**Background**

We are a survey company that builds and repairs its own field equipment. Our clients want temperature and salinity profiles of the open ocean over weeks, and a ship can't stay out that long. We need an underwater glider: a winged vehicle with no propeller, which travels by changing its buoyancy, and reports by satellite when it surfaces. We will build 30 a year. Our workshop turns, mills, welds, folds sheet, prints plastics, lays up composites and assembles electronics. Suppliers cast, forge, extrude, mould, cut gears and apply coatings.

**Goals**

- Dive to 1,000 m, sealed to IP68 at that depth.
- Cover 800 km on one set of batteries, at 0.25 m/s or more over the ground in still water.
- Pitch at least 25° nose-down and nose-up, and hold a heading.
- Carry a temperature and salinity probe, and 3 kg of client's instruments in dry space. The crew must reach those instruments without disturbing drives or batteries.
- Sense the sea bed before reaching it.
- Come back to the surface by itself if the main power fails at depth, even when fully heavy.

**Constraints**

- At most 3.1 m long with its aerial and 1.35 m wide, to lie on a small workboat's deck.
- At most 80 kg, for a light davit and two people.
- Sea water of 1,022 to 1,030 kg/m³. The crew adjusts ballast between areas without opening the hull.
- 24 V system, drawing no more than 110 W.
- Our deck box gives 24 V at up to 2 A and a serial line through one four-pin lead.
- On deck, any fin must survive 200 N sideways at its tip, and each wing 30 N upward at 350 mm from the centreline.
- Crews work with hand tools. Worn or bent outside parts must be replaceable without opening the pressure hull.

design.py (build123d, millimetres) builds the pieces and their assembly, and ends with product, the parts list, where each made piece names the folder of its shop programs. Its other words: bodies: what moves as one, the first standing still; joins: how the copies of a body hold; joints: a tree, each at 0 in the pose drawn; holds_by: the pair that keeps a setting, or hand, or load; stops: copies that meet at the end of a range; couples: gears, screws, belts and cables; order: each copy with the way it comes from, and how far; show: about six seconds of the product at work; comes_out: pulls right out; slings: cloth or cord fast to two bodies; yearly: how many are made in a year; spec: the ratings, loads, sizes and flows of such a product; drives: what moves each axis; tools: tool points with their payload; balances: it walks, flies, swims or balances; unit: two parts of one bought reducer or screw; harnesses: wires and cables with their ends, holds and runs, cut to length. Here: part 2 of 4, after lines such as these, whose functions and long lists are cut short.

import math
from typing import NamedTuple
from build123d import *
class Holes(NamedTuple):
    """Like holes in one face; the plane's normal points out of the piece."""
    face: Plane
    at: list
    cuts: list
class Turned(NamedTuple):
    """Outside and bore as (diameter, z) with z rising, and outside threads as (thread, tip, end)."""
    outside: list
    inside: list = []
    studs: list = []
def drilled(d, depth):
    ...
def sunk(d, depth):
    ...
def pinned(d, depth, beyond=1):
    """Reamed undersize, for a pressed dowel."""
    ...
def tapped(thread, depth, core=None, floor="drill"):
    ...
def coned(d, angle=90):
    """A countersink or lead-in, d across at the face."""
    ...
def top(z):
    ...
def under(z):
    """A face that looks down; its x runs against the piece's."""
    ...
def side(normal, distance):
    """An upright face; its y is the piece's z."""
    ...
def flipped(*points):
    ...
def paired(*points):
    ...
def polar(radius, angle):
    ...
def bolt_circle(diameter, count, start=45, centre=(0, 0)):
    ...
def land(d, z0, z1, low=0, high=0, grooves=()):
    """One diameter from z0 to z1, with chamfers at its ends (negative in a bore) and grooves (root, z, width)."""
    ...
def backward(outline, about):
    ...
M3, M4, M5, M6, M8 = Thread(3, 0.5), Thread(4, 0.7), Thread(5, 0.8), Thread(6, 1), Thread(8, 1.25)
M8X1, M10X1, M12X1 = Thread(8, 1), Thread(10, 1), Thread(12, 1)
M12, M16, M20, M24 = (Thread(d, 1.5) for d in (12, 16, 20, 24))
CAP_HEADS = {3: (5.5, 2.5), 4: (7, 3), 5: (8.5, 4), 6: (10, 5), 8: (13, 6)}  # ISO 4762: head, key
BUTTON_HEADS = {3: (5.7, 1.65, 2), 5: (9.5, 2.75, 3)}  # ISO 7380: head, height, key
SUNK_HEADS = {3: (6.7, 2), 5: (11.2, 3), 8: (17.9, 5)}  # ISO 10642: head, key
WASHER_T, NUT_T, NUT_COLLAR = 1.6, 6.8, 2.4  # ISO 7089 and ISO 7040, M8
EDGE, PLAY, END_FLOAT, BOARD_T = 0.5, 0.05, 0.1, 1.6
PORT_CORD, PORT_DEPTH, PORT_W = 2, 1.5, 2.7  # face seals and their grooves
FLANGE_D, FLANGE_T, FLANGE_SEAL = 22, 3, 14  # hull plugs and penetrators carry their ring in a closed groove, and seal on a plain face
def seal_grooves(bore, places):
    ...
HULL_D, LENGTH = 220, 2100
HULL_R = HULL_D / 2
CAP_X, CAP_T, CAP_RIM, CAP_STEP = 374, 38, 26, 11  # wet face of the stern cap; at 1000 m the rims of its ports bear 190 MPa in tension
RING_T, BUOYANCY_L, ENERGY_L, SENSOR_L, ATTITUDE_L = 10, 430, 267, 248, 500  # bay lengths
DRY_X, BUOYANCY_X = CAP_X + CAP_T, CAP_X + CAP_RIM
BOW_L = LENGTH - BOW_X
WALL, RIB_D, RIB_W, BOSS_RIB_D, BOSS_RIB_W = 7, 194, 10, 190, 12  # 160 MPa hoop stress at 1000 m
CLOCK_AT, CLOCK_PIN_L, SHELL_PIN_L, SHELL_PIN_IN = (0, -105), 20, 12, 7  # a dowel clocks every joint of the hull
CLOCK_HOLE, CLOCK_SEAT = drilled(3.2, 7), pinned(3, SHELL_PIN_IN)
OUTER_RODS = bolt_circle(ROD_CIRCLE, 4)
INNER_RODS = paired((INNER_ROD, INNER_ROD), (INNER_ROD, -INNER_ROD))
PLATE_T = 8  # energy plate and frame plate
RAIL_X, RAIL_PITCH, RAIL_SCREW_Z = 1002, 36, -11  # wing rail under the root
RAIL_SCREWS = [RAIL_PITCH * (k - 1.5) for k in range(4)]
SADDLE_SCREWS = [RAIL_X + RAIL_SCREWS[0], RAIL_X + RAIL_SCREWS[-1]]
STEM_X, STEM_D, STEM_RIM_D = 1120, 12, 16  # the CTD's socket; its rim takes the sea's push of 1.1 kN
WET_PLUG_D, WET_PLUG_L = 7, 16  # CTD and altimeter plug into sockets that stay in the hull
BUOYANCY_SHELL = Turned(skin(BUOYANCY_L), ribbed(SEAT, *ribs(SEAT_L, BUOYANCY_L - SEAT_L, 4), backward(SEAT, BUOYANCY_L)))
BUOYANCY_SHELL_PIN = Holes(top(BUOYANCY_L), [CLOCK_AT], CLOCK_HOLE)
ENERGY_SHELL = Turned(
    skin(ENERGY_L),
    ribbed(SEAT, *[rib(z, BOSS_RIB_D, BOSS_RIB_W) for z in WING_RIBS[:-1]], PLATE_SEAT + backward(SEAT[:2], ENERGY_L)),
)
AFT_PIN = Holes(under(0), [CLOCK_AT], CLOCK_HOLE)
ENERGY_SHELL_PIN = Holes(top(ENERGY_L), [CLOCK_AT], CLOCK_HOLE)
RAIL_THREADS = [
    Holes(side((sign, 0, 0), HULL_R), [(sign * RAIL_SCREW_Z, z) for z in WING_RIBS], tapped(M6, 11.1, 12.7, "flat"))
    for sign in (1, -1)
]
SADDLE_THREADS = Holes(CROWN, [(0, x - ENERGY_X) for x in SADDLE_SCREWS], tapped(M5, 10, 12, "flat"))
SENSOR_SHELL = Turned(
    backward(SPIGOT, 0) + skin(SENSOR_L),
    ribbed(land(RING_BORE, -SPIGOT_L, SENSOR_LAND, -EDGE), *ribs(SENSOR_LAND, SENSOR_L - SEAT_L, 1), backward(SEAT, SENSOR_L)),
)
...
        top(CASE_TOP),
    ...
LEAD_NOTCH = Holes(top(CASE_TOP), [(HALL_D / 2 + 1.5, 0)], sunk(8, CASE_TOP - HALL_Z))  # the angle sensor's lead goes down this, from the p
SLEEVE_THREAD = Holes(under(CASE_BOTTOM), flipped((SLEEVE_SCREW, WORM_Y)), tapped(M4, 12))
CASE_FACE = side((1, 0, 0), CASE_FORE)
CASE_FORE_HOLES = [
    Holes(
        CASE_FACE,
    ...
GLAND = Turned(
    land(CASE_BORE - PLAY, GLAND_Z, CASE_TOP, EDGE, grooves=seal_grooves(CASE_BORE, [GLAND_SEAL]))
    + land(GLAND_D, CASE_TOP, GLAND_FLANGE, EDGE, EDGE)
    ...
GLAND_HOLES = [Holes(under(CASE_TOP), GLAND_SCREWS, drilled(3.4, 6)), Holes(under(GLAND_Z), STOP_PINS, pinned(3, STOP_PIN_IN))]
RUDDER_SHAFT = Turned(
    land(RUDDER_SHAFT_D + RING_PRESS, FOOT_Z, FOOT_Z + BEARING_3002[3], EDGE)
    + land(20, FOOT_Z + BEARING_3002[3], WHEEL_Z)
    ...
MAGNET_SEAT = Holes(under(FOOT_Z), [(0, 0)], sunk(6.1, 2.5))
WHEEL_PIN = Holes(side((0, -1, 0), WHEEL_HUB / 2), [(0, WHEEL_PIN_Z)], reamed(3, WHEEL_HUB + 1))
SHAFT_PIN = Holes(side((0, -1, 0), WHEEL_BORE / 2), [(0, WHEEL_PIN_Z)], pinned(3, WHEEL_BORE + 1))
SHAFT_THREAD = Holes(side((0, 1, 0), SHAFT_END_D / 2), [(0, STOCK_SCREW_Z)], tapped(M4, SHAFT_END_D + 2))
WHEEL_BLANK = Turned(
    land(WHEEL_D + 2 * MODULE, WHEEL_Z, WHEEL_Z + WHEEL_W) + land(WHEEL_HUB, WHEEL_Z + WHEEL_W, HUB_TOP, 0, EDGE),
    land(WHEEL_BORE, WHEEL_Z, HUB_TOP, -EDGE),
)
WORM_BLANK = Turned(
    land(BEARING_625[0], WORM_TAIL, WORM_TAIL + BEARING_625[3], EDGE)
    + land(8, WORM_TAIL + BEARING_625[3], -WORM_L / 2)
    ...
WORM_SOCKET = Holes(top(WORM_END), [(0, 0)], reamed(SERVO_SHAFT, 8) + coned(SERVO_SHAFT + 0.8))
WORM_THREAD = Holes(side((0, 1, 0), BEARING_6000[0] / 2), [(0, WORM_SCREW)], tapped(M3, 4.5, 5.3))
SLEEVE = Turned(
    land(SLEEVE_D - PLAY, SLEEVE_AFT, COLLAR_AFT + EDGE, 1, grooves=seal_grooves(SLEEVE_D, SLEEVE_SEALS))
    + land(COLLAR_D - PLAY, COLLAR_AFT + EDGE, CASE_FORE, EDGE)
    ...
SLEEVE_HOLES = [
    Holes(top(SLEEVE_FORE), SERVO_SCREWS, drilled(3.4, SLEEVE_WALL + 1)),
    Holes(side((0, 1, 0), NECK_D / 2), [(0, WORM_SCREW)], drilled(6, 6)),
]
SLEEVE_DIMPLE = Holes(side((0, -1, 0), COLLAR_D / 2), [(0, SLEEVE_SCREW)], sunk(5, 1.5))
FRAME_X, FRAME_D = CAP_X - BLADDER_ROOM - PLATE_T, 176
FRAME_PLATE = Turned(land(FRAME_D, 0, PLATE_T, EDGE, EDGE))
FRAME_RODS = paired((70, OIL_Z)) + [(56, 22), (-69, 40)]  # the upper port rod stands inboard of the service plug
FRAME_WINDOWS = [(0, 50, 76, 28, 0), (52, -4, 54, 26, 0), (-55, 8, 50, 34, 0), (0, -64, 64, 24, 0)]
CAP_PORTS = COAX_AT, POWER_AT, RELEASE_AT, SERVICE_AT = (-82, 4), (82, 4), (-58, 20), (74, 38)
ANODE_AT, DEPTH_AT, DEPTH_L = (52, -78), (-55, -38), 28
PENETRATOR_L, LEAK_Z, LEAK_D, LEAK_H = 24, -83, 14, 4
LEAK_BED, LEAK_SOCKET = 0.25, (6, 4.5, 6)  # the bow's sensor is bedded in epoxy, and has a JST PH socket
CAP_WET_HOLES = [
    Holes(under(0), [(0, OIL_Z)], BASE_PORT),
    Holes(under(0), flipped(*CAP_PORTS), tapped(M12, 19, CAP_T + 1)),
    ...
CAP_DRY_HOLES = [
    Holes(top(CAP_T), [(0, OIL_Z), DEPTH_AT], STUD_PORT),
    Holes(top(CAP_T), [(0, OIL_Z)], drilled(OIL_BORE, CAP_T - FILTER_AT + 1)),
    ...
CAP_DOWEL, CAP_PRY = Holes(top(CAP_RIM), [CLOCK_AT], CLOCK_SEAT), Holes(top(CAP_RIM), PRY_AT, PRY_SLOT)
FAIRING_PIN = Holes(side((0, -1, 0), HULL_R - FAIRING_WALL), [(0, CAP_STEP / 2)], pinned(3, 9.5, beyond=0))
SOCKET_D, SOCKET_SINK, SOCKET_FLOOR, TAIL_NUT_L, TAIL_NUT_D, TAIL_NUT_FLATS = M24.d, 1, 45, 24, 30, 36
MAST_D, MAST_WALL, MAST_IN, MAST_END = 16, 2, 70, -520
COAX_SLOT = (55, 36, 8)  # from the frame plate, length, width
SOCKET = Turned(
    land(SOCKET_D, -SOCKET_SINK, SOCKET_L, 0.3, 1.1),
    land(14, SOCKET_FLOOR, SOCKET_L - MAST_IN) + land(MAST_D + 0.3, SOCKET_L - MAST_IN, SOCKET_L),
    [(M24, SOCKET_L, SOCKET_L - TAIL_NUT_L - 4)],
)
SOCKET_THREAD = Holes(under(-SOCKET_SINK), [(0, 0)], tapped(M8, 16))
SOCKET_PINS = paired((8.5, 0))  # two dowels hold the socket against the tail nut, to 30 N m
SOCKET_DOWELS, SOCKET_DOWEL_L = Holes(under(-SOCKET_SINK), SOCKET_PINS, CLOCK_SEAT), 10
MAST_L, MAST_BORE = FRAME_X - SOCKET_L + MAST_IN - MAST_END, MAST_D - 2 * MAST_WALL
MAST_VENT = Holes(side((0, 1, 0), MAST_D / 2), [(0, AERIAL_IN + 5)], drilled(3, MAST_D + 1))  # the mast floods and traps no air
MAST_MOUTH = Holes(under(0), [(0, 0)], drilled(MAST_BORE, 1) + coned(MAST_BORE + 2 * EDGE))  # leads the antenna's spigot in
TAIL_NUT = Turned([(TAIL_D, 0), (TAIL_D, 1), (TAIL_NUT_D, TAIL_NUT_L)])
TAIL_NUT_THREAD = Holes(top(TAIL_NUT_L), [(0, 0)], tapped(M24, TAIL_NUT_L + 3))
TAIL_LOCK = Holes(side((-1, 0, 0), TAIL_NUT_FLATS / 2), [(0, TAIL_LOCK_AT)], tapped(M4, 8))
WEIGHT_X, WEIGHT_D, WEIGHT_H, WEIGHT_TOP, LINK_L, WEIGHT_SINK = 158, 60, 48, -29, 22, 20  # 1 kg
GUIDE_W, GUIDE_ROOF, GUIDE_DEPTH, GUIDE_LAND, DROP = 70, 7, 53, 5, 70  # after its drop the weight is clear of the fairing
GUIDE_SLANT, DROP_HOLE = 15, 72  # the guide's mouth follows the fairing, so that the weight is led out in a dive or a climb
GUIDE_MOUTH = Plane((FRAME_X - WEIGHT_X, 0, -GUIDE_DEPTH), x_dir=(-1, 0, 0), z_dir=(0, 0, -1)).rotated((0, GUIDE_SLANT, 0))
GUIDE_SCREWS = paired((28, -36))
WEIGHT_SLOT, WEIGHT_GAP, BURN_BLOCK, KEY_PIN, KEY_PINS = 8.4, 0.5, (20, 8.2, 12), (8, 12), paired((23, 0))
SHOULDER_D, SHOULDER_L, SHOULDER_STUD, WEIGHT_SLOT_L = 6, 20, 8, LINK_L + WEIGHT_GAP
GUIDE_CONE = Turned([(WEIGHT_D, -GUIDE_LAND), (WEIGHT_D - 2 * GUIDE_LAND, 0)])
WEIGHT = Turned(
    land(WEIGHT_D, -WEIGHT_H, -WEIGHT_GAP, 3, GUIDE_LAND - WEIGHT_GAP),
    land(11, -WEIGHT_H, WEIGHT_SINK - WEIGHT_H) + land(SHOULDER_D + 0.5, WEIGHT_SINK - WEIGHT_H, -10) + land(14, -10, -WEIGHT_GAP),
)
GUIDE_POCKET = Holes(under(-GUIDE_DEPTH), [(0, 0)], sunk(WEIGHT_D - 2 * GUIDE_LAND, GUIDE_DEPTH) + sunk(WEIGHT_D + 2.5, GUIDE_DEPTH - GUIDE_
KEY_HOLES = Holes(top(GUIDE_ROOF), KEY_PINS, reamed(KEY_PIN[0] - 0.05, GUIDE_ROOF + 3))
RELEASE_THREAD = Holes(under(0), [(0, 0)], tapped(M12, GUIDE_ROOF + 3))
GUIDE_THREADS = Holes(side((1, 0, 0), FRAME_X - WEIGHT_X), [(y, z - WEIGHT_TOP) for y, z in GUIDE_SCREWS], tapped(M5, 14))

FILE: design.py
FRAME_HOLES = [
    Holes(top(PLATE_T), [(0, 0)], drilled(9, PLATE_T + 1) + coned(18.1)),
    Holes(top(PLATE_T), FRAME_RODS, drilled(6.6, PLATE_T + 1)),
    Holes(top(PLATE_T), GUIDE_SCREWS, drilled(5.5, PLATE_T + 1) + coned(11.4)),
]
SOCKET_SEAT = Holes(under(0), [(0, 0)], sunk(SOCKET_D + 0.2, SOCKET_SINK))
SOCKET_KEY = Holes(under(0), SOCKET_PINS, sunk(3.1, SOCKET_SINK + SOCKET_DOWEL_L - SHELL_PIN_IN + EDGE))
FLOOD_HOLES, AIR_HOLES, FINGER_SLOT = (250, 295, 340), (60, 130, 366), (62, 36)
TAPER_R = ((TAPER_X - TAIL_X) ** 2 + (HULL_R - TAIL_D / 2) ** 2) / (HULL_D - TAIL_D)
# A flush hatch to port lets a hand reach the service socket and its plug; width and length of cover, opening and ledge
HATCH_X, HATCH, HATCH_OPENING, HATCH_LEDGE, HATCH_GAP, HATCH_SCREW, INSERT_L = 313, (78, 112), (70, 86), (86, 120), 0.4, 49, 6
HATCH_WAY = Vector(*SERVICE_AT).normalized()


def hatch_seat(x):
    """The skin at this station, on the hatch's middle line."""
    run = max(TAPER_X - x, 0)
    rise = math.sqrt(TAPER_R**2 - run**2)
    return Plane(HATCH_WAY * (HULL_R - TAPER_R + rise) + (0, 0, x), x_dir=side(HATCH_WAY, 0).x_dir, z_dir=HATCH_WAY * rise - (0, 0, run))


HATCH_SEATS = [hatch_seat(HATCH_X + x) for x in (HATCH_SCREW, -HATCH_SCREW)]

# ---------------------------------------------------------------- wings, rudder and CTD

SPAN, WING_T, WING_EDGE, WING_CORNER = 1200, 6, 2, 14
WING_ROOT, WING_TIP = (925, 1145), (815, 928)  # trailing and leading edge
RAIL_L, RAIL_OUT, RAIL_H, RAIL_SINK, WING_SCREW_Y = 150, 136, 16, 10.5, 126
WING_SCREWS = [(x, WING_SCREW_Y) for x in (-66, -RAIL_PITCH, RAIL_PITCH, 66)]
WING_HOLES = Holes(top(WING_T / 2), [(RAIL_X + x, y) for x, y in WING_SCREWS], sunk(5.5, WING_T + 0.5))
WING_PIN, WING_PIN_L = (8, 131), 12  # pressed into the rail's fore hole: a wing that is turned over doesn't seat
WING_PIN_HOLE = Holes(top(WING_T / 2), [(RAIL_X + WING_PIN[0], WING_PIN[1])], sunk(3.5, WING_T + 0.5))
RAIL_PINS = Holes(top(-WING_T / 2), paired(WING_PIN), CLOCK_SEAT)
# Midship ballast, 140 behind the centre of buoyancy: four stacks of 0 to 8 weights of 31 g in water trim weight and roll from outside
RAIL_WEIGHT, RAIL_WEIGHTS, RAIL_STACK = (60, 26, 3), paired((45, 122)), 3  # the set for water of 1025 kg/m3; its screws are 8 to 15 longer than the stack
RAIL_ANODE = (0, 123)  # bonded to the shell by the rail's screws on bare seats
RAIL_LOW_HOLES = [Holes(top(-WING_T / 2), RAIL_WEIGHTS, tapped(M5, RAIL_H + 2)), Holes(top(-WING_T / 2), [RAIL_ANODE], tapped(M6, RAIL_H + 2))]
RAIL_TOP_HOLES = Holes(top(-WING_T / 2), WING_SCREWS, tapped(M5, RAIL_H + 2))
RAIL_SIDE_HOLES = Holes(side((0, 1, 0), RAIL_OUT), [(x, RAIL_SCREW_Z) for x in RAIL_SCREWS], drilled(6.6, 29) + sunk(11, RAIL_SINK))
FIN_AFT, FIN_ROOT_CHORD, FIN_TIP_CHORD, FIN_HEEL, FIN_ROOT, FIN_TOP, FIN_THICKNESS = 188, 172, 130, 100, 112, 288, 0.12  # NACA 0012
STOCK = Turned(
    land(STOCK_D, STOCK_Z, FIN_ROOT, EDGE, 3) + land(TANG_D - 0.4, FIN_ROOT, TANG_TOP, 0, 1),
    land(RUDDER_SHAFT_D, STOCK_Z, SHAFT_TAPER[0] + EDGE, -EDGE) + land(SHAFT_END_D, SHAFT_TAPER[1] + EDGE, SHAFT_TOP) + [(0, SHAFT_TOP)],
)
STOCK_SCREW = Holes(side((0, 1, 0), STOCK_D / 2), [(0, STOCK_SCREW_Z)], drilled(4.2, 7) + sunk(8, 1))
TANG_PIN = Holes(side((0, 1, 0), TANG_PIN_L / 2), [(0, TANG_PIN_Z)], pinned(3, TANG_PIN_L))
CTD_AFT, CTD_GUARD, CTD_FORE, CTD_W, CTD_H, SADDLE_TOP = 933, 1000, 1130, 34, 30, 118
CTD_WINDOW_X, CTD_WINDOW_L, CTD_CELL_D = 1062, 56, 10
CTD_AXIS = SADDLE_TOP + CTD_H / 2
STEM_END, STEM_SEALS, STEM_TOP, STEM_FLATS = 90, (99, 104), 113, 14  # the saddle holds the socket down, and by its flats
CTD_STEM = Turned(land(STEM_D - PLAY, STEM_END, STEM_TOP, 1, grooves=seal_grooves(STEM_D, STEM_SEALS)))
CTD_PORT = Holes(top(STEM_TOP), [(0, 0)], sunk(WET_PLUG_D, WET_PLUG_L + 1) + coned(WET_PLUG_D + 2 * EDGE))
CTD_SCREWS = [(x, y) for x in (CTD_GUARD + 12, CTD_FORE - 28) for y in (11, -11)]
SADDLE_HOLES = [
    Holes(top(SADDLE_TOP), [(x, 0) for x in SADDLE_SCREWS], drilled(5.5, 10) + coned(11.4)),
    Holes(top(SADDLE_TOP), [(STEM_X, 0)], drilled(STEM_D + 1.5, 10)),
    Holes(top(SADDLE_TOP), CTD_SCREWS, tapped(M3, 10)),
]


# ---------------------------------------------------------------- features

ON, BELOW = (Align.CENTER, Align.CENTER, Align.MIN), (Align.CENTER, Align.CENTER, Align.MAX)


def radii(outline):
    return [(d / 2, z) for d, z in outline]


def half_section(shape):
    """The half section of a turned piece, to be revolved about Z."""
    with BuildSketch(Plane.XZ) as section:
        for outline, mode in ((shape.outside, Mode.ADD), (shape.inside, Mode.SUBTRACT)):
            if outline:
                Polygon((-1, outline[0][1]), *radii(outline), (-1, outline[-1][1]), align=None, mode=mode)
        split(bisect_by=Plane.YZ)
    return section.sketch


def stack(z, *lands, bore=0):
    """The half section of diameters (d, length) that follow each other from z up."""
    outline, start = [], z
    for d, length in lands:
        outline += land(d, z, z + length)
        z += length
    return half_section(Turned(outline, land(bore, start, z) if bore else []))


def drill(*patterns):
    """Cuts hole patterns into the piece being built."""
    for pattern in patterns:
        with Locations(pattern.face), Locations(*pattern.at):
            for cut in pattern.cuts:
                if cut.kind == "cone":
                    Cone(0, cut.d / 2, cut.depth, align=BELOW, mode=Mode.SUBTRACT)
                else:
                    Cylinder(cut.d / 2, cut.depth, align=BELOW, mode=Mode.SUBTRACT)


def slots(windows):
    with BuildSketch() as sketch:
        for x, y, length, width, angle in windows:
            with Locations((x, y)):
                SlotOverall(length, width, rotation=angle)
    return sketch.sketch


def hexagon(across_flats, z=0):
    with BuildSketch(top(z)) as sketch:
        RegularPolygon(across_flats / 2, 6, major_radius=False)
    return sketch.sketch


def face_groove(bore, z=0):
    """Cuts a closed O-ring groove, from z up, into the face of the piece being built."""
    revolve(stack(z, (bore + 2 * PORT_W, PORT_DEPTH), bore=bore), Axis.Z, mode=Mode.SUBTRACT)


def turned(shape, *patterns):
    with BuildPart() as piece:
        revolve(half_section(shape), Axis.Z)
        drill(*patterns)
    return piece.part


# ---------------------------------------------------------------- made pieces: hull


def make_buoyancy_shell():
    with BuildPart() as shell:
        revolve(half_section(BUOYANCY_SHELL), Axis.Z)
        drill(AFT_PIN, BUOYANCY_SHELL_PIN)
    return shell.part


def make_energy_shell():
    with BuildPart() as shell:
        revolve(half_section(ENERGY_SHELL), Axis.Z)
        drill(AFT_PIN, ENERGY_SHELL_PIN, *RAIL_THREADS, SADDLE_THREADS)
    return shell.part


def make_sensor_shell():
    with BuildPart() as shell:
        revolve(half_section(SENSOR_SHELL), Axis.Z)
        drill(SENSOR_DOWEL, SENSOR_PRY, SENSOR_SHELL_PIN, STEM_BORE)
    return shell.part


def make_attitude_shell():
    with BuildPart() as shell:
        revolve(half_section(ATTITUDE_SHELL), Axis.Z)
        drill(AFT_PIN, ATTITUDE_SHELL_PIN, VENT_PORT)
    return shell.part


def make_bow_shell():
    with BuildPart() as shell:
        with BuildSketch(Plane.XZ):
            with BuildLine():
                for wall, z0, z1 in ((0, 0, BOW_TIP), (WALL, BOW_MOUTH[-1][1], BOW_CONE)):
                    start, end = (math.degrees(math.asin(z / (BOW_L - wall))) for z in (z0, z1))
                    EllipticalCenterArc((0, 0), HULL_R - wall, BOW_L - wall, start_angle=start, arc_size=end - start)
                Polyline((HULL_R, 0), *radii(BOW_MOUTH))
                Polyline(*radii(BOW_THROAT), (BOW_TIP_D / 2, BOW_TIP))
            make_face()
        revolve(axis=Axis.Z)
        drill(AFT_PIN, ALTIMETER_PORT)
    return shell.part


def make_nose_nut():
    with BuildPart() as nut:
        with BuildSketch(Plane.XZ):
            with BuildLine():
                Polyline((0, NOSE_H), (0, -NOSE_BARREL_L), *radii(NOSE_NUT.outside))
                TangentArc((0, NOSE_H), radii(NOSE_NUT.outside)[-1], tangent=(1, 0))
            make_face()
        revolve(axis=Axis.Z)
        drill(NOSE_THREAD, NOSE_KEY)
    return nut.part


def make_stern_cap():
    with BuildPart() as cap:
        revolve(half_section(STERN_CAP), Axis.Z)
        drill(*CAP_WET_HOLES, *CAP_DRY_HOLES, CAP_DOWEL, CAP_PRY, FAIRING_PIN)
    return cap.part


def tube_way(rise, inset=0):
    size = TUBE + TUBE_PLAY - 2 * inset
    with BuildSketch() as hole, Locations((0, rise)):
        RectangleRounded(size, size, TUBE_SEAT_R)
    return hole.sketch


def make_connecting_ring():
    """One pattern of holes serves all three places."""
    with BuildPart() as ring:
        revolve(half_section(RING), Axis.Z)
        extrude(slots(RING_WINDOWS), RING_T, mode=Mode.SUBTRACT)
        extrude(RING_FACE * tube_way(TUBE_SHIFT), -TUBE_SINK, mode=Mode.SUBTRACT)
        drill(*RING_HOLES, *RING_PRY, RING_PIN)
    return ring.part


def make_energy_plate():
    with BuildPart() as plate:
        revolve(half_section(ENERGY_PLATE), Axis.Z)
        extrude(slots(PLATE_WINDOWS), PLATE_T, mode=Mode.SUBTRACT)
        drill(*PLATE_HOLES)
    return plate.part


def make_guide_rod():
    return turned(GUIDE_ROD)


def make_energy_rod():
    return turned(ENERGY_ROD)


def make_sensor_rod():
    return turned(SENSOR_ROD)


def make_bow_rod():
    return turned(BOW_ROD)


def make_stern_rod():
    return turned(STERN_ROD, STERN_ROD_THREAD)


def make_frame_rod():
    return turned(FRAME_ROD, FRAME_ROD_THREAD)


def make_spacer():
    return turned(SPACER)


def make_bow_yoke():
    with BuildPart() as yoke:
        with BuildSketch():
            SlotCenterToCenter(YOKE_SPAN, YOKE_W)
        extrude(amount=YOKE_T)
        drill(*YOKE_HOLES)
    return yoke.part


def trim_plate(thickness):
    with BuildPart() as weight:
        with BuildSketch() as segment:
            Circle(TRIM_R)
            split(bisect_by=Plane.XZ.offset(-TRIM_TOP))
            fillet(segment.vertices().group_by(Axis.Y)[-1], 3)
            with Locations(*TRIM_STUDS):
                Circle(4.25, mode=Mode.SUBTRACT)
        extrude(amount=thickness)
    return weight.part


def make_trim_weight():
    return trim_plate(TRIM_T)


def make_trim_shim():
    return trim_plate(TRIM_SHIM_T)


# ---------------------------------------------------------------- made pieces: batteries and pitch drive


def make_square_tube():
    with BuildPart() as tube:
        with BuildSketch():
            RectangleRounded(TUBE, TUBE, TUBE_R)
            RectangleRounded(TUBE - 2 * TUBE_WALL, TUBE - 2 * TUBE_WALL, TUBE_R - TUBE_WALL, mode=Mode.SUBTRACT)
        extrude(amount=TUBE_L)
        drill(TUBE_PINS)
    return tube.part


def make_tube_plug():
    square = TUBE - 2 * TUBE_WALL - TUBE_PLAY
    with BuildPart() as plug:
        revolve(half_section(TUBE_PLUG), Axis.Z)
        Box(square, square, 2 * PLUG_L, mode=Mode.INTERSECT)
        drill(PLUG_PINS)
    return plug.part


def cable_channel(inset=0):
    with BuildSketch() as channel, Locations((0, CHANNEL_Z + inset)):
        RectangleRounded(CHANNEL_W - 2 * inset, 35 - 2 * inset, 5.5, align=(Align.CENTER, Align.MIN))
    return channel.sketch


def make_cell_cradle():
    """Holds one end of fourteen sticks; its square hole is the moving pack's bearing."""
    with BuildPart() as cradle:
        with BuildSketch():
            Circle(CRADLE_D / 2)
            add([cable_channel(), tube_way(-TUBE_SHIFT)], mode=Mode.SUBTRACT)
        extrude(amount=CRADLE_T)
        drill(CELL_POCKETS, STRUT_POCKETS, *CRADLE_HOLES, TROUGH_THREAD)
    return cradle.part


def make_pack_rod():
    return turned(PACK_ROD)


def make_battery_tube():
    return make_plain_ring(STRUT_D - 2 * STRUT_WALL, STRUT_D, BATTERY_TUBE_L)


def make_cell_pad():
    return make_plain_ring(PAD_BORE, PAD_D, PAD_T)


def make_cell_link():
    with BuildPart() as link:
        with BuildSketch():
            SlotCenterToCenter(CELL_PITCH, LINK_W)
            with Locations(*paired((CELL_PITCH / 2, 0))):
                Circle(LEAD_HOLE / 2, mode=Mode.SUBTRACT)
        extrude(amount=LINK_T)
    return link.part


TROUGH_SCREWS = paired(((PACK_L - CRADLE_T) / 2, 0))
TROUGH_SLOTS = [(TROUGH_TIE - PACK_L / 2, 3 - FUSE_SOCKET[0] + y, 6, 2, 0) for y in (3, -3)]
TROUGH_SLOTS += [(*at, 6, 3.4, 0) for at in TROUGH_SCREWS]


def make_lead_trough():
    with BuildPart() as trough:
        with BuildSketch(Plane.YZ):
            with Locations((0, TROUGH_H)):
                RectangleRounded(TROUGH_W, 2 * TROUGH_H, 2 * TROUGH_T)
                RectangleRounded(TROUGH_W - 2 * TROUGH_T, 2 * (TROUGH_H - TROUGH_T), TROUGH_T, mode=Mode.SUBTRACT)
                Rectangle(TROUGH_W, TROUGH_H, align=(Align.CENTER, Align.MIN), mode=Mode.SUBTRACT)
        extrude(amount=PACK_L / 2, both=True)
        extrude(slots(TROUGH_SLOTS), TROUGH_T, mode=Mode.SUBTRACT)
    return trough.part


def make_motor_bell():
    with BuildPart() as bell:
        revolve(half_section(BELL), Axis.Z)
        drill(*BELL_HOLES, BELL_KEYHOLES)
    return bell.part


def make_coupling():
    return turned(COUPLING, COUPLING_THREADS)


def make_bearing_block():
    with BuildPart() as block:
        revolve(half_section(BEARING_BLOCK), Axis.Z)
        drill(BLOCK_HOLES)
    return block.part


def make_fuse_board():
    with BuildPart() as board:
        with BuildSketch() as outline:
            Circle(FUSE_BOARD_D / 2)
            Rectangle(TUBE + 4, TUBE + 4, mode=Mode.SUBTRACT)
            Rectangle(TUBE + 4, CHANNEL_Z + 2, align=(Align.CENTER, Align.MIN), mode=Mode.SUBTRACT)
            with Locations((-TUBE / 2 - 2, 0)):
                Rectangle(TUBE / 2 + 8, FUSE_BOARD_D, align=Align.MIN, mode=Mode.SUBTRACT)
            fillet(outline.vertices().filter_by_position(Axis.X, -TUBE, TUBE), 2)
            with Locations(*INNER_RODS):
                Circle(4.25, mode=Mode.SUBTRACT)
            with Locations(POT_AT, SWITCH_AT):
                Circle(TARGET_D / 2 + 0.5, mode=Mode.SUBTRACT)
            with Locations(*STICKS):
                Circle(LEAD_HOLE / 2, mode=Mode.SUBTRACT)
        extrude(amount=BOARD_T)
    return board.part


def plain_board(size, holes):
    with BuildPart() as board:
        with BuildSketch():
            RectangleRounded(*size, 3)
            with Locations(*holes):
                Circle(1.6, mode=Mode.SUBTRACT)
        extrude(amount=BOARD_T)
    return board.part


def make_main_board():
    return plain_board(MAIN_BOARD, MAIN_HOLES)


def make_fore_board():
    return plain_board(FORE_BOARD, FORE_HOLES)


# ---------------------------------------------------------------- made pieces: buoyancy unit


def valve_outline():
    with BuildSketch() as outline:
        Polygon(*flipped(*VALVE_OUTLINE), *reversed(VALVE_OUTLINE), align=None)
        fillet(outline.vertices().group_by(Axis.Y)[1], 9)
        corners = VALVE_OUTLINE + flipped(*VALVE_OUTLINE)
        fillet([v for v in outline.vertices() if (round(v.X, 3), round(v.Y, 3)) in corners], 5)
    return outline.sketch


def make_valve_plate():
    with BuildPart() as plate:
        extrude(valve_outline(), VALVE_T)
        extrude(slots([VALVE_WINDOW]), VALVE_T, mode=Mode.SUBTRACT)
        drill(*VALVE_AFT_HOLES, *VALVE_FORE_HOLES, *VALVE_EDGE_HOLES)
    return plate.part


def bellows_section(out, beyond=0):
    """All that lies within the bladder's wall, out from its inner face; the cuffs run on by beyond."""
    bend, end = FOLD_PITCH / 4, FOLDS * FOLD_PITCH
    root, crest = CUFF_D / 2 + out, BLADDER_D / 2 - BLADDER_WALL + out
    hollow, round_ = bend + BLADDER_WALL / 2 - out, bend - BLADDER_WALL / 2 + out
    cuff = [(root, 0)] + ([(root + r, z) for r, z in CUFF_RIB] if out else [(root, BEAD_W), (CUFF_BORE / 2, BEAD_W)])
    cuff += [(cuff[-1][0], CUFF_L + beyond), (0, CUFF_L + beyond)]
    with BuildSketch(Plane.XZ) as section:
        with BuildLine():
            Polyline(*[(r, end + z) for r, z in cuff], *backward(cuff, 0))
            for fold in range(FOLDS):
                middle = (fold + 0.5) * FOLD_PITCH
                for sign in (1, -1):
                    flank = middle - sign * round_
                    TangentArc((root, middle - sign * FOLD_PITCH / 2), (root + hollow, flank), tangent=(0, sign))
                    Line((root + hollow, flank), (crest - round_, flank))
                ThreePointArc((crest - round_, middle - round_), (crest, middle), (crest - round_, middle + round_))
        make_face()
    return section.sketch


def make_bladder():
    with BuildPart() as bladder:
        revolve(bellows_section(BLADDER_WALL), Axis.Z)
        revolve(bellows_section(0), Axis.Z, mode=Mode.SUBTRACT)
    return bladder.part


def make_bladder_base():
    with BuildPart() as base:
        revolve(half_section(BLADDER_BASE), Axis.Z)
        face_groove(SEAT_SEAL_D, BASE_T - PORT_DEPTH)
        drill(BASE_KEY)
    return base.part


FOLLOWER_CUP = Turned(
    land(FOLLOWER_NOSE_D, -FOLLOWER_NOSE, -CUFF_L) + land(CUFF_D, -CUFF_L, BEAD_W - CUFF_L, BEAD_H) + land(CUFF_SEAT, BEAD_W - CUFF_L, CUFF_GAP)
)
FOLLOWER_HOLLOW = Holes(top(FOLLOWER_T), [(0, 0)], sunk(FOLLOWER_NOSE_D - 2 * FOLLOWER_WALL, FOLLOWER_T + FOLLOWER_NOSE - FOLLOWER_WALL))


def guide_eye(rod):
    """Relieved to a short land, which can't cock on its rod."""
    return drilled(rod + 0.3, FOLLOWER_T + 1) + sunk(rod + 3, FOLLOWER_T - CUFF_GAP - EAR_LAND)


def eye_slot(eyes):
    """The second eye, drawn out along the line of the rods, so that acetal that swells or shrinks can't bind on them."""
    (x, y), width = eyes.at[1], eyes.cuts[0].d
    return x, y, width + EYE_FLOAT, width, math.degrees(math.atan2(y, x))


INNER_EARS = [
    Holes(top(FOLLOWER_T), OUTER_RODS[::2], guide_eye(M8.d)),
    Holes(top(FOLLOWER_T), [OIL_POT_AT], tapped(M4, FOLLOWER_T + 1.5)),
]
OUTER_EARS = [Holes(top(FOLLOWER_T), [(y, 0) for y, _ in FRAME_RODS[:2]], guide_eye(PILLAR_D))]

def follower(ears):
    """Closes a bladder's free end and rides on two rods; its nose meets the base when the bladder is empty."""
    with BuildPart() as cup:
        with BuildSketch(top(CUFF_GAP)) as flange:
            Circle(FOLLOWER_D / 2)
            for x, y in (at for pattern in ears for at in pattern.at):
                SlotCenterPoint((x / 2, y / 2), (x, y), EAR_D)
            roots = [v for v in flange.vertices() if abs(math.hypot(v.X, v.Y) - FOLLOWER_D / 2) < 0.01 and abs(v.Y) > 0.01]
            fillet(roots, 9)
        extrude(amount=FOLLOWER_T - CUFF_GAP)
        revolve(half_section(FOLLOWER_CUP), Axis.Z)
        drill(FOLLOWER_HOLLOW, *ears)
        extrude(slots([eye_slot(ears[0])]), FOLLOWER_T, mode=Mode.SUBTRACT)
    return cup.part


def make_inner_follower():
    return follower(INNER_EARS)


def make_outer_follower():
    return follower(OUTER_EARS)


TRAY_FORE_SCREWS = [(VALVE_X + SIDE_LEVEL, y) for y in (TRAY_SCREW_Y, -TRAY_SCREW_Y)]
TRAY_HOLES = [(4.2, MAIN_POSTS + BOX_SCREWS + RESISTOR_SCREWS), (5, TRAY_FORE_SCREWS)]
TRAY_NOTCH = (TRAY_L, 0, 2 * SIDE_LEVEL + 20, 20, 0)  # clears the fill coupling


def make_tray():
    with BuildPart() as tray:
        with BuildSketch(Plane.XZ) as section:
            Rectangle(TRAY_L, TRAY_T, align=Align.MIN)
            Rectangle(TRAY_T, TRAY_FLANGE, align=Align.MIN)
            fillet(section.vertices().sort_by_distance((TRAY_T, TRAY_T, 0))[0], TRAY_T)
            fillet(section.vertices().sort_by_distance((0, 0, 0))[0], 2 * TRAY_T)
        extrude(amount=TRAY_NECK / 2, both=True)
        with BuildSketch(), Locations((TRAY_NECK_L, 0)):
            RectangleRounded(TRAY_L - TRAY_NECK_L - TRAY_TONGUE, TRAY_W, 5, align=(Align.MIN, Align.CENTER))
        extrude(amount=TRAY_T)
        extrude(slots([TRAY_NOTCH]), TRAY_T, mode=Mode.SUBTRACT)
        for d, places in TRAY_HOLES:
            with Locations((-DRY_X, 0)), Locations(*places):
                Hole(d / 2)
        with Locations(Plane.YZ), Locations(*paired((TRAY_SCREW_Y, TRAY_SCREW_H))):
            Hole(2.25, TRAY_T)
    return tray.part


PIPE_CORNERS = [(0, 0), (PIPE_FIRST, 0), (PIPE_FIRST + PIPE_OFFSET / math.tan(math.radians(PIPE_ANGLE)), -PIPE_OFFSET), (PIPE_L, -PIPE_OFFSET)]


def make_oil_pipe():
    with BuildPart() as pipe:
        with BuildLine():
            FilletPolyline(*PIPE_CORNERS, radius=PIPE_R)
        with BuildSketch(Plane.YZ):
            Circle(PIPE_D / 2)
            Circle(PIPE_D / 2 - PIPE_WALL, mode=Mode.SUBTRACT)
        sweep()
    return pipe.part


# ---------------------------------------------------------------- made pieces: steering


def case_outline():
    middle, width = sum(CASE_SIDES) / 2, CASE_SIDES[1] - CASE_SIDES[0]
    with BuildSketch(top(CASE_BOTTOM)) as outline:
        with Locations((CASE_FORE, middle)):
            Rectangle(CASE_FORE - CASE_AFT, width, align=(Align.MAX, Align.CENTER))
            Rectangle(EAR_T, width + 2 * EAR_W, align=(Align.MAX, Align.CENTER))
        fillet(outline.vertices().group_by(Axis.X)[1].sort_by(Axis.Y)[1:3], 5.5)
        fillet(outline.vertices().group_by(Axis.X)[0], 14)
    return outline.sketch


def make_steering_case():
    with BuildPart() as case:
        extrude(case_outline(), CASE_TOP - CASE_BOTTOM)
        drill(*CASE_TOP_HOLES, LEAD_NOTCH, SLEEVE_THREAD, *CASE_FORE_HOLES)
        with Locations(side((1, 0, 0), COLLAR_AFT)), Locations(WORM_AT):
            Cone(SLEEVE_D / 2, LEAD_IN_D / 2, LEAD_IN_L, align=BELOW, mode=Mode.SUBTRACT)
        with BuildSketch(CASE_FACE), Locations((0, WIRE_Z)):
            Circle(WIRE_SEAL_D / 2 + WIRE_GROOVE_W)
            Circle(WIRE_SEAL_D / 2, mode=Mode.SUBTRACT)
        extrude(amount=-WIRE_GROOVE_DEPTH, mode=Mode.SUBTRACT)
    return case.part


def make_gland():
    with BuildPart() as gland:
        revolve(half_section(GLAND), Axis.Z)
        drill(*GLAND_HOLES)
    return gland.part


def make_motor_sleeve():
    """The steering unit's penetrator: it carries the worm and the motor through the stern cap."""
    with BuildPart() as sleeve:
        revolve(half_section(SLEEVE), Axis.Z)
        drill(*SLEEVE_HOLES, SLEEVE_DIMPLE)
    return sleeve.part


def make_rudder_shaft():
    with BuildPart() as shaft:
        revolve(half_section(RUDDER_SHAFT), Axis.Z)
        drill(MAGNET_SEAT, SHAFT_PIN, SHAFT_THREAD)
    return shaft.part


def worm_gap(radius):
    """Axial width of the worm's groove."""
    return WORM_LEAD / 2 + (2 * radius - WORM_D) * math.tan(math.radians(PRESSURE_ANGLE))


WORM_ROOT = WORM_D / 2 - 1.25 * MODULE


def make_worm():
    root, rim = WORM_ROOT, WORM_D / 2 + MODULE + 0.2
    with BuildPart() as one_turn:
        with BuildLine():
            Helix(WORM_LEAD, WORM_LEAD, WORM_D / 2)
        with BuildSketch(Plane.XZ):
            Polygon(*[(r, sign * worm_gap(r) / 2) for r, sign in ((root, -1), (rim, -1), (rim, 1), (root, 1))], align=None)
        sweep(is_frenet=True)
    with BuildPart() as worm:
        revolve(half_section(WORM_BLANK), Axis.Z)
        for turn in range(-4, 4):
            with Locations((0, 0, turn * WORM_LEAD)):
                add(one_turn.part, mode=Mode.SUBTRACT)
        drill(WORM_SOCKET, WORM_THREAD)
    return worm.part


def tooth_gap(z):
    """One involute gap of the worm wheel at height z."""
    pitch_r = WHEEL_D / 2
    base = pitch_r * math.cos(math.radians(PRESSURE_ANGLE))
    twist = (z - WORM_Z) * math.tan(math.radians(LEAD_ANGLE)) / pitch_r

    def involute(r):
        angle = math.acos(min(base / r, 1))
        return math.tan(angle) - angle

    def flank(r, sign):
        half = math.pi / (2 * WHEEL_TEETH) + BACKLASH / WHEEL_D + involute(r) - involute(pitch_r)
        return polar(r, math.degrees(twist + sign * half))

    root, rim = pitch_r - 1.25 * MODULE, pitch_r + 1.2 * MODULE
    with BuildSketch(top(z)) as gap:
        with BuildLine():
            for sign in (1, -1):
                Spline(*[flank(base + (rim - base) * k / 4, sign) for k in range(5)])
            Polyline(flank(base, 1), flank(root, 1), flank(root, -1), flank(base, -1))
            Line(flank(rim, 1), flank(rim, -1))
        make_face()
    return gap.sketch


def make_worm_wheel():
    with BuildPart() as gap:
        loft([tooth_gap(WHEEL_Z - 1), tooth_gap(WHEEL_Z + WHEEL_W + 1)])
    with BuildPart() as wheel:
        revolve(half_section(WHEEL_BLANK), Axis.Z)
        with PolarLocations(0, WHEEL_TEETH, start_angle=90):
            add(gap.part, mode=Mode.SUBTRACT)
        drill(WHEEL_PIN)
    return wheel.part


def make_rudder_stock():
    with BuildPart() as stock:
        revolve(half_section(STOCK), Axis.Z)
        drill(STOCK_SCREW, TANG_PIN)
    return stock.part


def foil(chord, z):
    """A symmetric four-digit NACA section with its trailing edge at the fin's, 1 mm thick there."""
    nose = FIN_AFT - RUDDER_X + chord
    upper = []
    for k in range(1, 13):
        s = (1 - math.cos(math.pi * k / 12)) / 2
        half = 5 * FIN_THICKNESS * chord * (0.2969 * s**0.5 - 0.126 * s - 0.3516 * s**2 + 0.2843 * s**3 - 0.1036 * s**4)
        upper.append((nose - s * chord, half + s / 2))
    lower = [(x, -y) for x, y in upper]
    with BuildSketch(top(z)) as section:
        with BuildLine():
            Spline(*reversed(lower), (nose, 0), *upper)
            Line(upper[-1], lower[-1])
        make_face()
    return section.sketch


def make_rudder():
    heel = FIN_AFT - RUDDER_X - 1
    with BuildPart() as blade:
        loft([foil(FIN_ROOT_CHORD, FIN_HEEL - 1), foil(FIN_TIP_CHORD, FIN_TOP)])
        with BuildSketch(Plane.XZ):  # the root follows the tail's taper
            Polygon((heel, 0), (FIN_ROOT_CHORD, 0), (FIN_ROOT_CHORD, FIN_ROOT), (-STOCK_D, FIN_ROOT), (heel, FIN_HEEL), align=None)
        extrude(amount=STOCK_D, both=True, mode=Mode.SUBTRACT)
        with Locations((0, 0, FIN_ROOT)):
            Cylinder(TANG_D / 2, TANG_TOP - FIN_ROOT + 1, align=ON, mode=Mode.SUBTRACT)
        with Locations(TANG_PIN.face), Locations(*TANG_PIN.at):
            Hole(1.7)
    return blade.part


# ---------------------------------------------------------------- made pieces: stern, wings and saddle


def skin_patch(size, outer, inner, gap=0):
    """A rounded patch at the hatch, between two depths under the fairing's skin."""
    with BuildPart() as patch:
        with BuildSketch(Plane.XZ):
            with BuildLine():
                arcs = [CenterArc((HULL_R - TAPER_R, TAPER_X), TAPER_R - depth, 0, -10) for depth in (outer, inner)]
                Polyline(arcs[0] @ 0, (HULL_R - outer, CAP_X), (HULL_R - inner, CAP_X), arcs[1] @ 0)
                Line(arcs[0] @ 1, arcs[1] @ 1)
            make_face()
        revolve(axis=Axis.Z)
        with BuildSketch(side(HATCH_WAY, 0)), Locations((0, HATCH_X)):
            RectangleRounded(size[0] + 2 * gap, size[1] + 2 * gap, 10 + gap)
        extrude(amount=HULL_D, mode=Mode.INTERSECT)
    return patch.part


def finger_slot():
    """To port, over the power switch."""
    with BuildSketch(side((1, 0, 0), 0)) as slot, Locations((POWER_AT[1], CAP_X - FINGER_SLOT[1] / 2 - EDGE)):
        SlotOverall(*FINGER_SLOT)
    return slot.sketch


def make_fairing():
    length, inner, hub = CAP_X + CAP_STEP, HULL_R - FAIRING_WALL, TAIL_X + 10
    bore = SOCKET_D / 2 + 0.3
    with BuildPart() as fairing:
        with BuildSketch(Plane.XZ):
            with BuildLine():
                Polyline((HULL_R, TAPER_X), (HULL_R, length), (inner, length), (inner, TAPER_X))
                TangentArc((HULL_R, TAPER_X), (TAIL_D / 2, TAIL_X), tangent=(0, -1))
                TangentArc((inner, TAPER_X), (TAIL_D / 2 + 2, hub), tangent=(0, -1))
                Polyline((TAIL_D / 2, TAIL_X), (bore, TAIL_X), (bore, hub - 1), (bore + 1, hub), (TAIL_D / 2 + 2, hub))
            make_face()
        revolve(axis=Axis.Z)
        with BuildSketch(side((0, 1, 0), 0)):  # rudder stock and air vents
            with Locations((0, RUDDER_X)):
                Circle(STOCK_D / 2 + 1.5)
            with Locations(*[(0, x) for x in AIR_HOLES]):
                Circle(2)
        extrude(amount=HULL_D, mode=Mode.SUBTRACT)
        with BuildSketch(side((0, -1, 0), 0)):  # drop weight, flood holes and clocking notch
            with Locations((0, WEIGHT_X)):
                Circle(DROP_HOLE / 2)
            with Locations(*[(0, x) for x in FLOOD_HOLES]):
                Circle(7)
            with Locations((0, length)):
                SlotOverall(CAP_STEP + 5, 3.5, rotation=90)
        extrude(amount=HULL_D, mode=Mode.SUBTRACT)
        with BuildSketch(side((1, 0, 0), 0)), Locations((STOCK_SCREW_Z, RUDDER_X)):  # to port: the stock's screw
            Circle(4.5)
        extrude(amount=HULL_D, mode=Mode.SUBTRACT)
        add(skin_patch(HATCH_LEDGE, 1, FAIRING_WALL + INSERT_L + 1))
        add(skin_patch(HATCH, -1, FAIRING_WALL, HATCH_GAP), mode=Mode.SUBTRACT)
        add(skin_patch(HATCH_OPENING, -1, FAIRING_WALL + INSERT_L + 2), mode=Mode.SUBTRACT)
        extrude(finger_slot(), HULL_D, mode=Mode.SUBTRACT)
        drill(*[Holes(seat, [(0, 0)], drilled(M3.d + 1, FAIRING_WALL + INSERT_L + 2)) for seat in HATCH_SEATS])
    return fairing.part


def make_hatch():
    with BuildPart() as hatch:
        add(skin_patch(HATCH, 0, FAIRING_WALL))
        extrude(finger_slot(), HULL_D, mode=Mode.SUBTRACT)
        drill(*[Holes(seat, [(0, 0)], drilled(3.4, FAIRING_WALL + 1) + coned(6.9)) for seat in HATCH_SEATS])
    return hatch.part


def make_frame_plate():
    with BuildPart() as plate:
        revolve(half_section(FRAME_PLATE), Axis.Z)
        extrude(slots(FRAME_WINDOWS), PLATE_T, mode=Mode.SUBTRACT)
        drill(SOCKET_SEAT, SOCKET_KEY, *FRAME_HOLES)
    return plate.part


def make_antenna_socket():
    with BuildPart() as socket:
        revolve(half_section(SOCKET), Axis.Z)
        drill(SOCKET_THREAD, SOCKET_DOWELS)
        with BuildSketch(side((0, 1, 0), 0)), Locations((0, COAX_SLOT[0])):
            SlotOverall(*COAX_SLOT[1:], rotation=90)
        extrude(amount=SOCKET_D, mode=Mode.SUBTRACT)
    return socket.part


def make_mast():
    with BuildPart() as mast:
        Cylinder(MAST_D / 2, MAST_L, align=ON)
        Hole(MAST_BORE / 2)
        drill(MAST_VENT, MAST_MOUTH)
    return mast.part


def make_tail_nut():
    with BuildPart() as nut:
        revolve(half_section(TAIL_NUT), Axis.Z)
        drill(TAIL_NUT_THREAD, TAIL_LOCK)
        with Locations((0, 0, 2)), PolarLocations(TAIL_NUT_FLATS / 2, 2):
            Box(TAIL_D, TAIL_D, TAIL_NUT_L, align=(Align.MIN, Align.CENTER, Align.MIN), mode=Mode.SUBTRACT)
    return nut.part


def make_drop_weight():
    with BuildPart() as weight:
        revolve(half_section(WEIGHT), Axis.Z)
        Box(WEIGHT_D + 2, WEIGHT_SLOT, WEIGHT_SLOT_L, align=BELOW, mode=Mode.SUBTRACT)
    return weight.part


def guide_outline():
    with BuildSketch(top(-GUIDE_DEPTH)) as outline:
        Circle(GUIDE_W / 2)
        Rectangle(FRAME_X - WEIGHT_X, GUIDE_W, align=(Align.MIN, Align.CENTER))
    return outline.sketch


GUIDE_VENTS = Holes(under(0), paired((13, 0)), drilled(6, GUIDE_ROOF + 1))


def make_weight_guide():
    with BuildPart() as guide:
        extrude(guide_outline(), GUIDE_DEPTH + GUIDE_ROOF)
        drill(GUIDE_POCKET, RELEASE_THREAD, GUIDE_VENTS, KEY_HOLES, GUIDE_THREADS)
        revolve(half_section(GUIDE_CONE), Axis.Z, mode=Mode.SUBTRACT)
        split(bisect_by=GUIDE_MOUTH, keep=Keep.BOTTOM)
    return guide.part


def wing_outline():
    root, tip = HULL_R + 0.5, SPAN / 2
    with BuildSketch() as plan:
        Polygon((WING_ROOT[0], root), (WING_ROOT[1], root), (WING_TIP[1], tip), (WING_TIP[0], tip), align=None)
        fillet(plan.vertices().group_by(Axis.Y)[-1], WING_CORNER)
        fillet(plan.vertices().group_by(Axis.Y)[0], 3)
    return plan.sketch


def make_wing():
    with BuildPart() as wing:
        extrude(wing_outline(), WING_T / 2, both=True)
        fillet(wing.edges().filter_by(Plane.XY), WING_EDGE)
        drill(WING_HOLES, WING_PIN_HOLE)
    return wing.part


def rail_outline():
    with BuildSketch(top(-WING_T / 2)) as plan:
        with Locations((0, RAIL_OUT)):
            Rectangle(RAIL_L, RAIL_OUT - HULL_R + 2, align=(Align.CENTER, Align.MAX))
        fillet(plan.vertices().group_by(Axis.Y)[-1], 10)
    return plan.sketch


def make_wing_rail():
    with BuildPart() as rail:
        extrude(rail_outline(), -RAIL_H)
        with BuildSketch(Plane.YZ):
            Circle(HULL_R)
        extrude(amount=RAIL_L, both=True, mode=Mode.SUBTRACT)
        drill(RAIL_TOP_HOLES, RAIL_PINS, *RAIL_LOW_HOLES, RAIL_SIDE_HOLES)
    return rail.part


def make_rail_weight():
    with BuildPart() as weight:
        with BuildSketch():
            RectangleRounded(*RAIL_WEIGHT[:2], 6)
            Circle(2.75, mode=Mode.SUBTRACT)
        extrude(amount=RAIL_WEIGHT[2])
    return weight.part


def saddle_outline():
    with BuildSketch(top(SADDLE_TOP)) as plan, Locations(((CTD_AFT + CTD_FORE) / 2, 0)):
        RectangleRounded(CTD_FORE - CTD_AFT, CTD_W, 5)
    return plan.sketch


def make_ctd_saddle():
    with BuildPart() as saddle:
        extrude(saddle_outline(), HULL_R - SADDLE_TOP - 2)
        with BuildSketch(Plane.YZ):
            Circle(HULL_R)
        extrude(amount=LENGTH, mode=Mode.SUBTRACT)
        extrude(top(STEM_TOP) * slots([(STEM_X, 0, 24, STEM_FLATS + 0.3, 90)]), -6, mode=Mode.SUBTRACT)
        drill(*SADDLE_HOLES)
    return saddle.part


# ---------------------------------------------------------------- standard parts


def make_cap_screw(d, length):
    head, key = CAP_HEADS[d]
    with BuildPart() as screw:
        revolve(half_section(Turned(land(d, -length, 0, d / 10) + land(head, 0, d, 0, d / 10))), Axis.Z)
        extrude(hexagon(key, d), -0.55 * d, mode=Mode.SUBTRACT)
    return screw.part


def make_button_screw(d, length):
    head, height, key = BUTTON_HEADS[d]
    rim, crown = (head / 2, 0.15 * height), (0.65 * key, height)
    with BuildPart() as screw:
        with BuildSketch(Plane.XZ):
            with BuildLine():
                Polyline(crown, (0, height), (0, -length), *radii(land(d, -length, 0, d / 10)), (head / 2, 0), rim)
                RadiusArc(crown, rim, 0.6 * head)
            make_face()
        revolve(axis=Axis.Z)
        extrude(hexagon(key, height), -0.6 * height, mode=Mode.SUBTRACT)
    return screw.part


def make_countersunk_screw(d, length):
    head, key = SUNK_HEADS[d]
    with BuildPart() as screw:
        revolve(half_section(Turned(land(d, -length, (d - head) / 2, d / 10) + [(head, 0)])), Axis.Z)
        extrude(hexagon(key), -0.45 * d, mode=Mode.SUBTRACT)
    return screw.part


def make_shoulder_screw():
    """Its origin lies under the head."""
    shank = land(M5.d, -SHOULDER_L - SHOULDER_STUD, -SHOULDER_L, EDGE) + land(SHOULDER_D, -SHOULDER_L, 0)
    with BuildPart() as screw:
        revolve(half_section(Turned(shank + land(10, 0, 4.5, 0, EDGE))), Axis.Z)
        extrude(hexagon(3, 4.5), -2.5, mode=Mode.SUBTRACT)
    return screw.part


def make_set_screw(d, length):
    with BuildPart() as screw:
        revolve(half_section(Turned(land(d, -length, 0, 0.12 * d))), Axis.Z)
        extrude(hexagon(d / 2), -0.39 * length, mode=Mode.SUBTRACT)
    return screw.part


def make_nut(d, across_flats, height):
    with BuildPart() as nut:
        extrude(hexagon(across_flats), height)
        corner = 0.08 * across_flats
        revolve(half_section(Turned(land(across_flats + 2 * corner, 0, height, corner, corner))), Axis.Z, mode=Mode.INTERSECT)
        Hole(d / 2)
    return nut.part


def make_insert_nut():
    with BuildPart() as nut:
        add(make_nut(M8.d, 13, NUT_T))
        with Locations((0, 0, NUT_T)):
            Cone(6.1, 5.2, NUT_COLLAR, align=ON)
        Hole(M8.d / 2)
    return nut.part


def make_plain_ring(bore, outside, height):
    with BuildPart() as ring:
        Cylinder(outside / 2, height, align=ON)
        Hole(bore / 2)
    return ring.part


def make_inner_ring(bearing):
    return make_plain_ring(bearing[0], bearing[1], bearing[3])


def make_outer_ring(bearing):
    return turned(Turned(land(bearing[2], 0, bearing[3], 0.3, 0.3), land(bearing[1] + 0.6, 0, bearing[3])))


def make_gland_bush():
    outside = land(BUSH_FLANGE_D, -BUSH_FLANGE_T, 0) + land(BUSH_D + 0.04, 0, BUSH_L, 0, 0.3)
    return turned(Turned(outside, land(RUDDER_SHAFT_D, -BUSH_FLANGE_T, BUSH_L, -EDGE)))


def make_dowel(d, length):
    return turned(Turned(land(d, 0, length, 0.3, 0.3)))


def make_studding(length):
    return turned(Turned(land(M8.d, -length, 0, 0.6)))


def make_o_ring(bore, cord):
    with BuildPart() as ring:
        Torus((bore + cord) / 2, cord / 2)
    return ring.part


def make_circlip():
    with BuildPart() as clip:
        revolve(stack(0, (CLIP_GROOVE, CLIP_T), bore=22), Axis.Z)
        Box(CLIP_GROOVE, 6, 3 * CLIP_T, align=(Align.MIN, Align.CENTER, Align.CENTER), mode=Mode.SUBTRACT)
    return clip.part


def make_screw_plug(thread, length, head, key):
    with BuildPart() as plug:
        revolve(half_section(Turned(land(thread.d, -length, 0, EDGE) + land(head, 0, 3, 0, EDGE))), Axis.Z)
        extrude(hexagon(key, 3), -4, mode=Mode.SUBTRACT)
    return plug.part


def make_vacuum_plug():
    with BuildPart() as plug:
        add(make_screw_plug(M12, 12, FLANGE_D, 6))
        face_groove(FLANGE_SEAL)
    return plug.part


def make_switch_target():
    with BuildPart() as screw:
        revolve(half_section(Turned(land(M5.d, -TARGET_L, 0, EDGE) + land(TARGET_D, 0, TARGET_H, 0, EDGE))), Axis.Z)
        with Locations(top(TARGET_H)):
            Box(TARGET_D + 1, 1.2, 1.3, align=BELOW, mode=Mode.SUBTRACT)
    return screw.part


def make_studded(thread, stud, d, height):
    """A rubber buffer or an anode."""
    return turned(Turned(land(thread.d, -stud, 0, EDGE) + land(d, 0, height, 0, 1.5)))


def make_post(length):
    with BuildPart() as post:
        extrude(hexagon(5.5), length)
        Cylinder(M3.d / 2, 6, align=BELOW)
        with Locations((0, 0, length)):
            Hole(M3.d / 2, 7)
    return post.part


def make_clinch_nut():
    with BuildPart() as nut:
        revolve(stack(-0.9, (4.2, 0.9), (6.3, 1.5), bore=M3.d), Axis.Z)
    return nut.part


def make_insert():
    with BuildPart() as insert:
        revolve(stack(-INSERT_L, (M3.d + 1, INSERT_L), bore=M3.d), Axis.Z)
    return insert.part


def make_band_clamp():
    with BuildPart() as clamp:
        revolve(stack(-BAND_W / 2, (BAND_D + 1.6, BAND_W), bore=BAND_D), Axis.Z)
        with Locations((BAND_D / 2 + 0.2, 0)):
            Box(4, 10, BAND_W, align=(Align.MIN, Align.CENTER, Align.CENTER))
    return clamp.part


# ---------------------------------------------------------------- bought units


def make_cell_stick(cell_length):
    """Three cells in series in a stiff glass-fibre sleeve, with an axial lead at each end."""
    cans = [point for k in range(CELLS) for point in land(CELL_D, k * cell_length, (k + 1) * cell_length, 1, 1)[bool(k) :]]
    end = CELLS * cell_length
    return turned(Turned(land(CELL_PIN, -CELL_PIN_L, 0) + cans + land(CELL_PIN, end, end + CELL_PIN_L)))


GEARHEAD_THREADS = Holes(top(0), bolt_circle(GEARHEAD_CIRCLE, 4, 0), tapped(M3, 7))
SERVO_THREADS = Holes(top(0), SERVO_SCREWS, tapped(M3, 6))


def make_gearmotor(gearhead, length):
    can = land(GEARHEAD_D - 1, -length, -gearhead, 1.5, grooves=[(GEARHEAD_D - 2, 14 - length, 1)])
    with BuildPart() as motor:
        revolve(half_section(Turned(can + land(GEARHEAD_D, -gearhead, 0, 0, EDGE) + land(GEARHEAD_PILOT - PLAY, 0, 2))), Axis.Z)
        Hole(SHAFT_D / 2 + 0.02, 12)
        drill(GEARHEAD_THREADS)
    return motor.part


def drive_flat(z0, z1):
    """Cuts the flat for a coupling's set screw into the shaft being built."""
    with Locations((SHAFT_FLAT, 0, z0)):
        Box(2, SHAFT_D, z1 - z0, align=(Align.MIN, Align.CENTER, Align.MIN), mode=Mode.SUBTRACT)


def make_gearmotor_shaft():
    with BuildPart() as shaft:
        revolve(half_section(Turned(land(SHAFT_D - 0.02, -12, SHAFT_L, 0, EDGE))), Axis.Z)
        drive_flat(6, SHAFT_L)
    return shaft.part


def make_rudder_motor():
    with BuildPart() as motor:
        revolve(stack(-SERVO_L, (SERVO_D - 0.6, 31), (SERVO_D, SERVO_L - 31), (SERVO_PILOT - 0.1, 2.5)), Axis.Z)
        Hole(SERVO_SHAFT / 2 + 0.02, 8)
        drill(SERVO_THREADS)
    return motor.part


def make_rudder_motor_shaft():
    with BuildPart() as shaft:
        revolve(stack(-8, (SERVO_SHAFT - 0.02, 20)), Axis.Z)
        with Locations((0, SERVO_SHAFT / 2 - 0.5, 4)):
            Box(SERVO_SHAFT, 1, 8, align=(Align.CENTER, Align.MIN, Align.MIN), mode=Mode.SUBTRACT)
    return shaft.part


DRIVEN_END = SHAFT_L + 3 - BELL_L


def make_lead_screw():
    with BuildPart() as screw:
        revolve(stack(DRIVEN_END, (SHAFT_D - 0.02, -DRIVEN_END - 1), (M10X1.d, BLOCK_SEAT + 1), (15, 5), (SCREW_D, SCREW_L)), Axis.Z)
        drive_flat(DRIVEN_END, -5)
    return screw.part


def make_lead_nut():
    with BuildPart() as nut:
        revolve(stack(-LEAD_FLANGE_T, (LEAD_FLANGE_D, LEAD_FLANGE_T), (LEAD_NUT_D, LEAD_NUT_L), bore=SCREW_D + 0.1), Axis.Z)
        with Locations(*bolt_circle(LEAD_NUT_CIRCLE, 4)):
            Hole(1.7)
    return nut.part


def make_pump():
    with BuildPart() as pump:
        with BuildSketch():
            RectangleRounded(PUMP_W, PUMP_W, 4)
        extrude(amount=PUMP_L)
        Cylinder((BELL_BORE - PLAY) / 2, 2, align=BELOW)
        Hole(SHAFT_D / 2 + 0.02, 14)
        with Locations(*bolt_circle(BELL_CIRCLE, 4)):
            Hole(2.25)
        with Locations((0, PUMP_PORTS, PUMP_L), (0, -PUMP_PORTS, PUMP_L)):
            Hole(2, 10)
        with BuildSketch(top(PUMP_L - 12)):  # gear chamber
            SlotCenterToCenter(2 * PUMP_PORTS, 6, rotation=90)
        extrude(amount=4, mode=Mode.SUBTRACT)
    return pump.part


def make_pump_shaft():
    with BuildPart() as shaft:
        revolve(half_section(Turned(land(SHAFT_D - 0.02, DRIVEN_END, 14, EDGE))), Axis.Z)
        drive_flat(DRIVEN_END, -5)
    return shaft.part


POPPET_D, POPPET_L, POPPET_SEAT, NOSE_BORE = 4.5, 40, -SIDE_LEVEL - 1.5, 2.5
ORIFICE = 1.1  # 101 bar holds the poppet shut with 10 N

def make_cartridge_valve(cap_d, cap_length):
    """Drawn shut: oil enters at the nose, lifts the seat and leaves at the sides. One ring seals under the flange, one on the nose."""
    nose = land(VALVE_NOSE - 0.02, -VALVE_NOSE_L, -VALVE_STUD, 0.3, grooves=seal_grooves(VALVE_NOSE, [-VALVE_SEAL]))
    with BuildPart() as valve:
        revolve(half_section(Turned(nose + land(M12X1.d, -VALVE_STUD, 0) + land(20, 0, 2) + land(14, 2, 8) + land(cap_d, 8, cap_length))), Axis.Z)
        extrude(hexagon(17, 2), 6)
        with Locations((0, 0, POPPET_SEAT)):
            Box(VALVE_NOSE, 3, 3, align=ON, mode=Mode.SUBTRACT)
        with Locations((0, 0, POPPET_SEAT - 1)):
            Cylinder(NOSE_BORE / 2, VALVE_NOSE_L, align=BELOW, mode=Mode.SUBTRACT)
    return valve.part


def make_solenoid_valve():
    with BuildPart() as valve:
        add(make_cartridge_valve(26, COIL_L))
        with Locations((0, 0, POPPET_SEAT)):
            Cylinder(ORIFICE / 2, VALVE_NOSE_L, align=BELOW, mode=Mode.SUBTRACT)
            Cylinder(POPPET_D / 2 + PLAY, POPPET_L + VALVE_LIFT, align=ON, mode=Mode.SUBTRACT)
    return valve.part


def make_filter():
    with BuildPart() as screen:
        Cylinder(FILTER_D / 2, FILTER_T, align=ON)
        with GridLocations(1.8, 1.8, 4, 4):
            Hole(0.7)
    return screen.part


def make_straight_fitting(length):
    with BuildPart() as fitting:
        revolve(stack(-FITTING_STUD, (M10X1.d, FITTING_STUD), (12, length)), Axis.Z)
        extrude(hexagon(14, length - FITTING_L), 6)
        extrude(hexagon(14, length), -FITTING_GRIP)
        Hole(PIPE_D / 2 - PIPE_WALL)
        with Locations((0, 0, length)):
            Hole(PIPE_D / 2, FITTING_GRIP)
    return fitting.part


def make_fill_coupling():
    """Self-sealing, under its screwed cap."""
    with BuildPart() as coupling:
        revolve(half_section(Turned(land(M8X1.d, -7, 0, EDGE) + land(11, 0, 10) + land(15, 10, 28, EDGE, 1.5))), Axis.Z)
        extrude(hexagon(14), 7)
    return coupling.part


def make_depth_sensor():
    with BuildPart() as sensor:
        revolve(half_section(Turned(land(M10X1.d, -FITTING_STUD, 0, EDGE) + land(13, 0, DEPTH_L, 0, 1))), Axis.Z)
        extrude(hexagon(14), 7)
    return sensor.part


def make_bow_leak_sensor():
    with BuildPart() as sensor:
        add(make_dowel(LEAK_D, LEAK_H))
        with Locations(top(LEAK_H)):
            Box(*LEAK_SOCKET, align=ON)
    return sensor.part
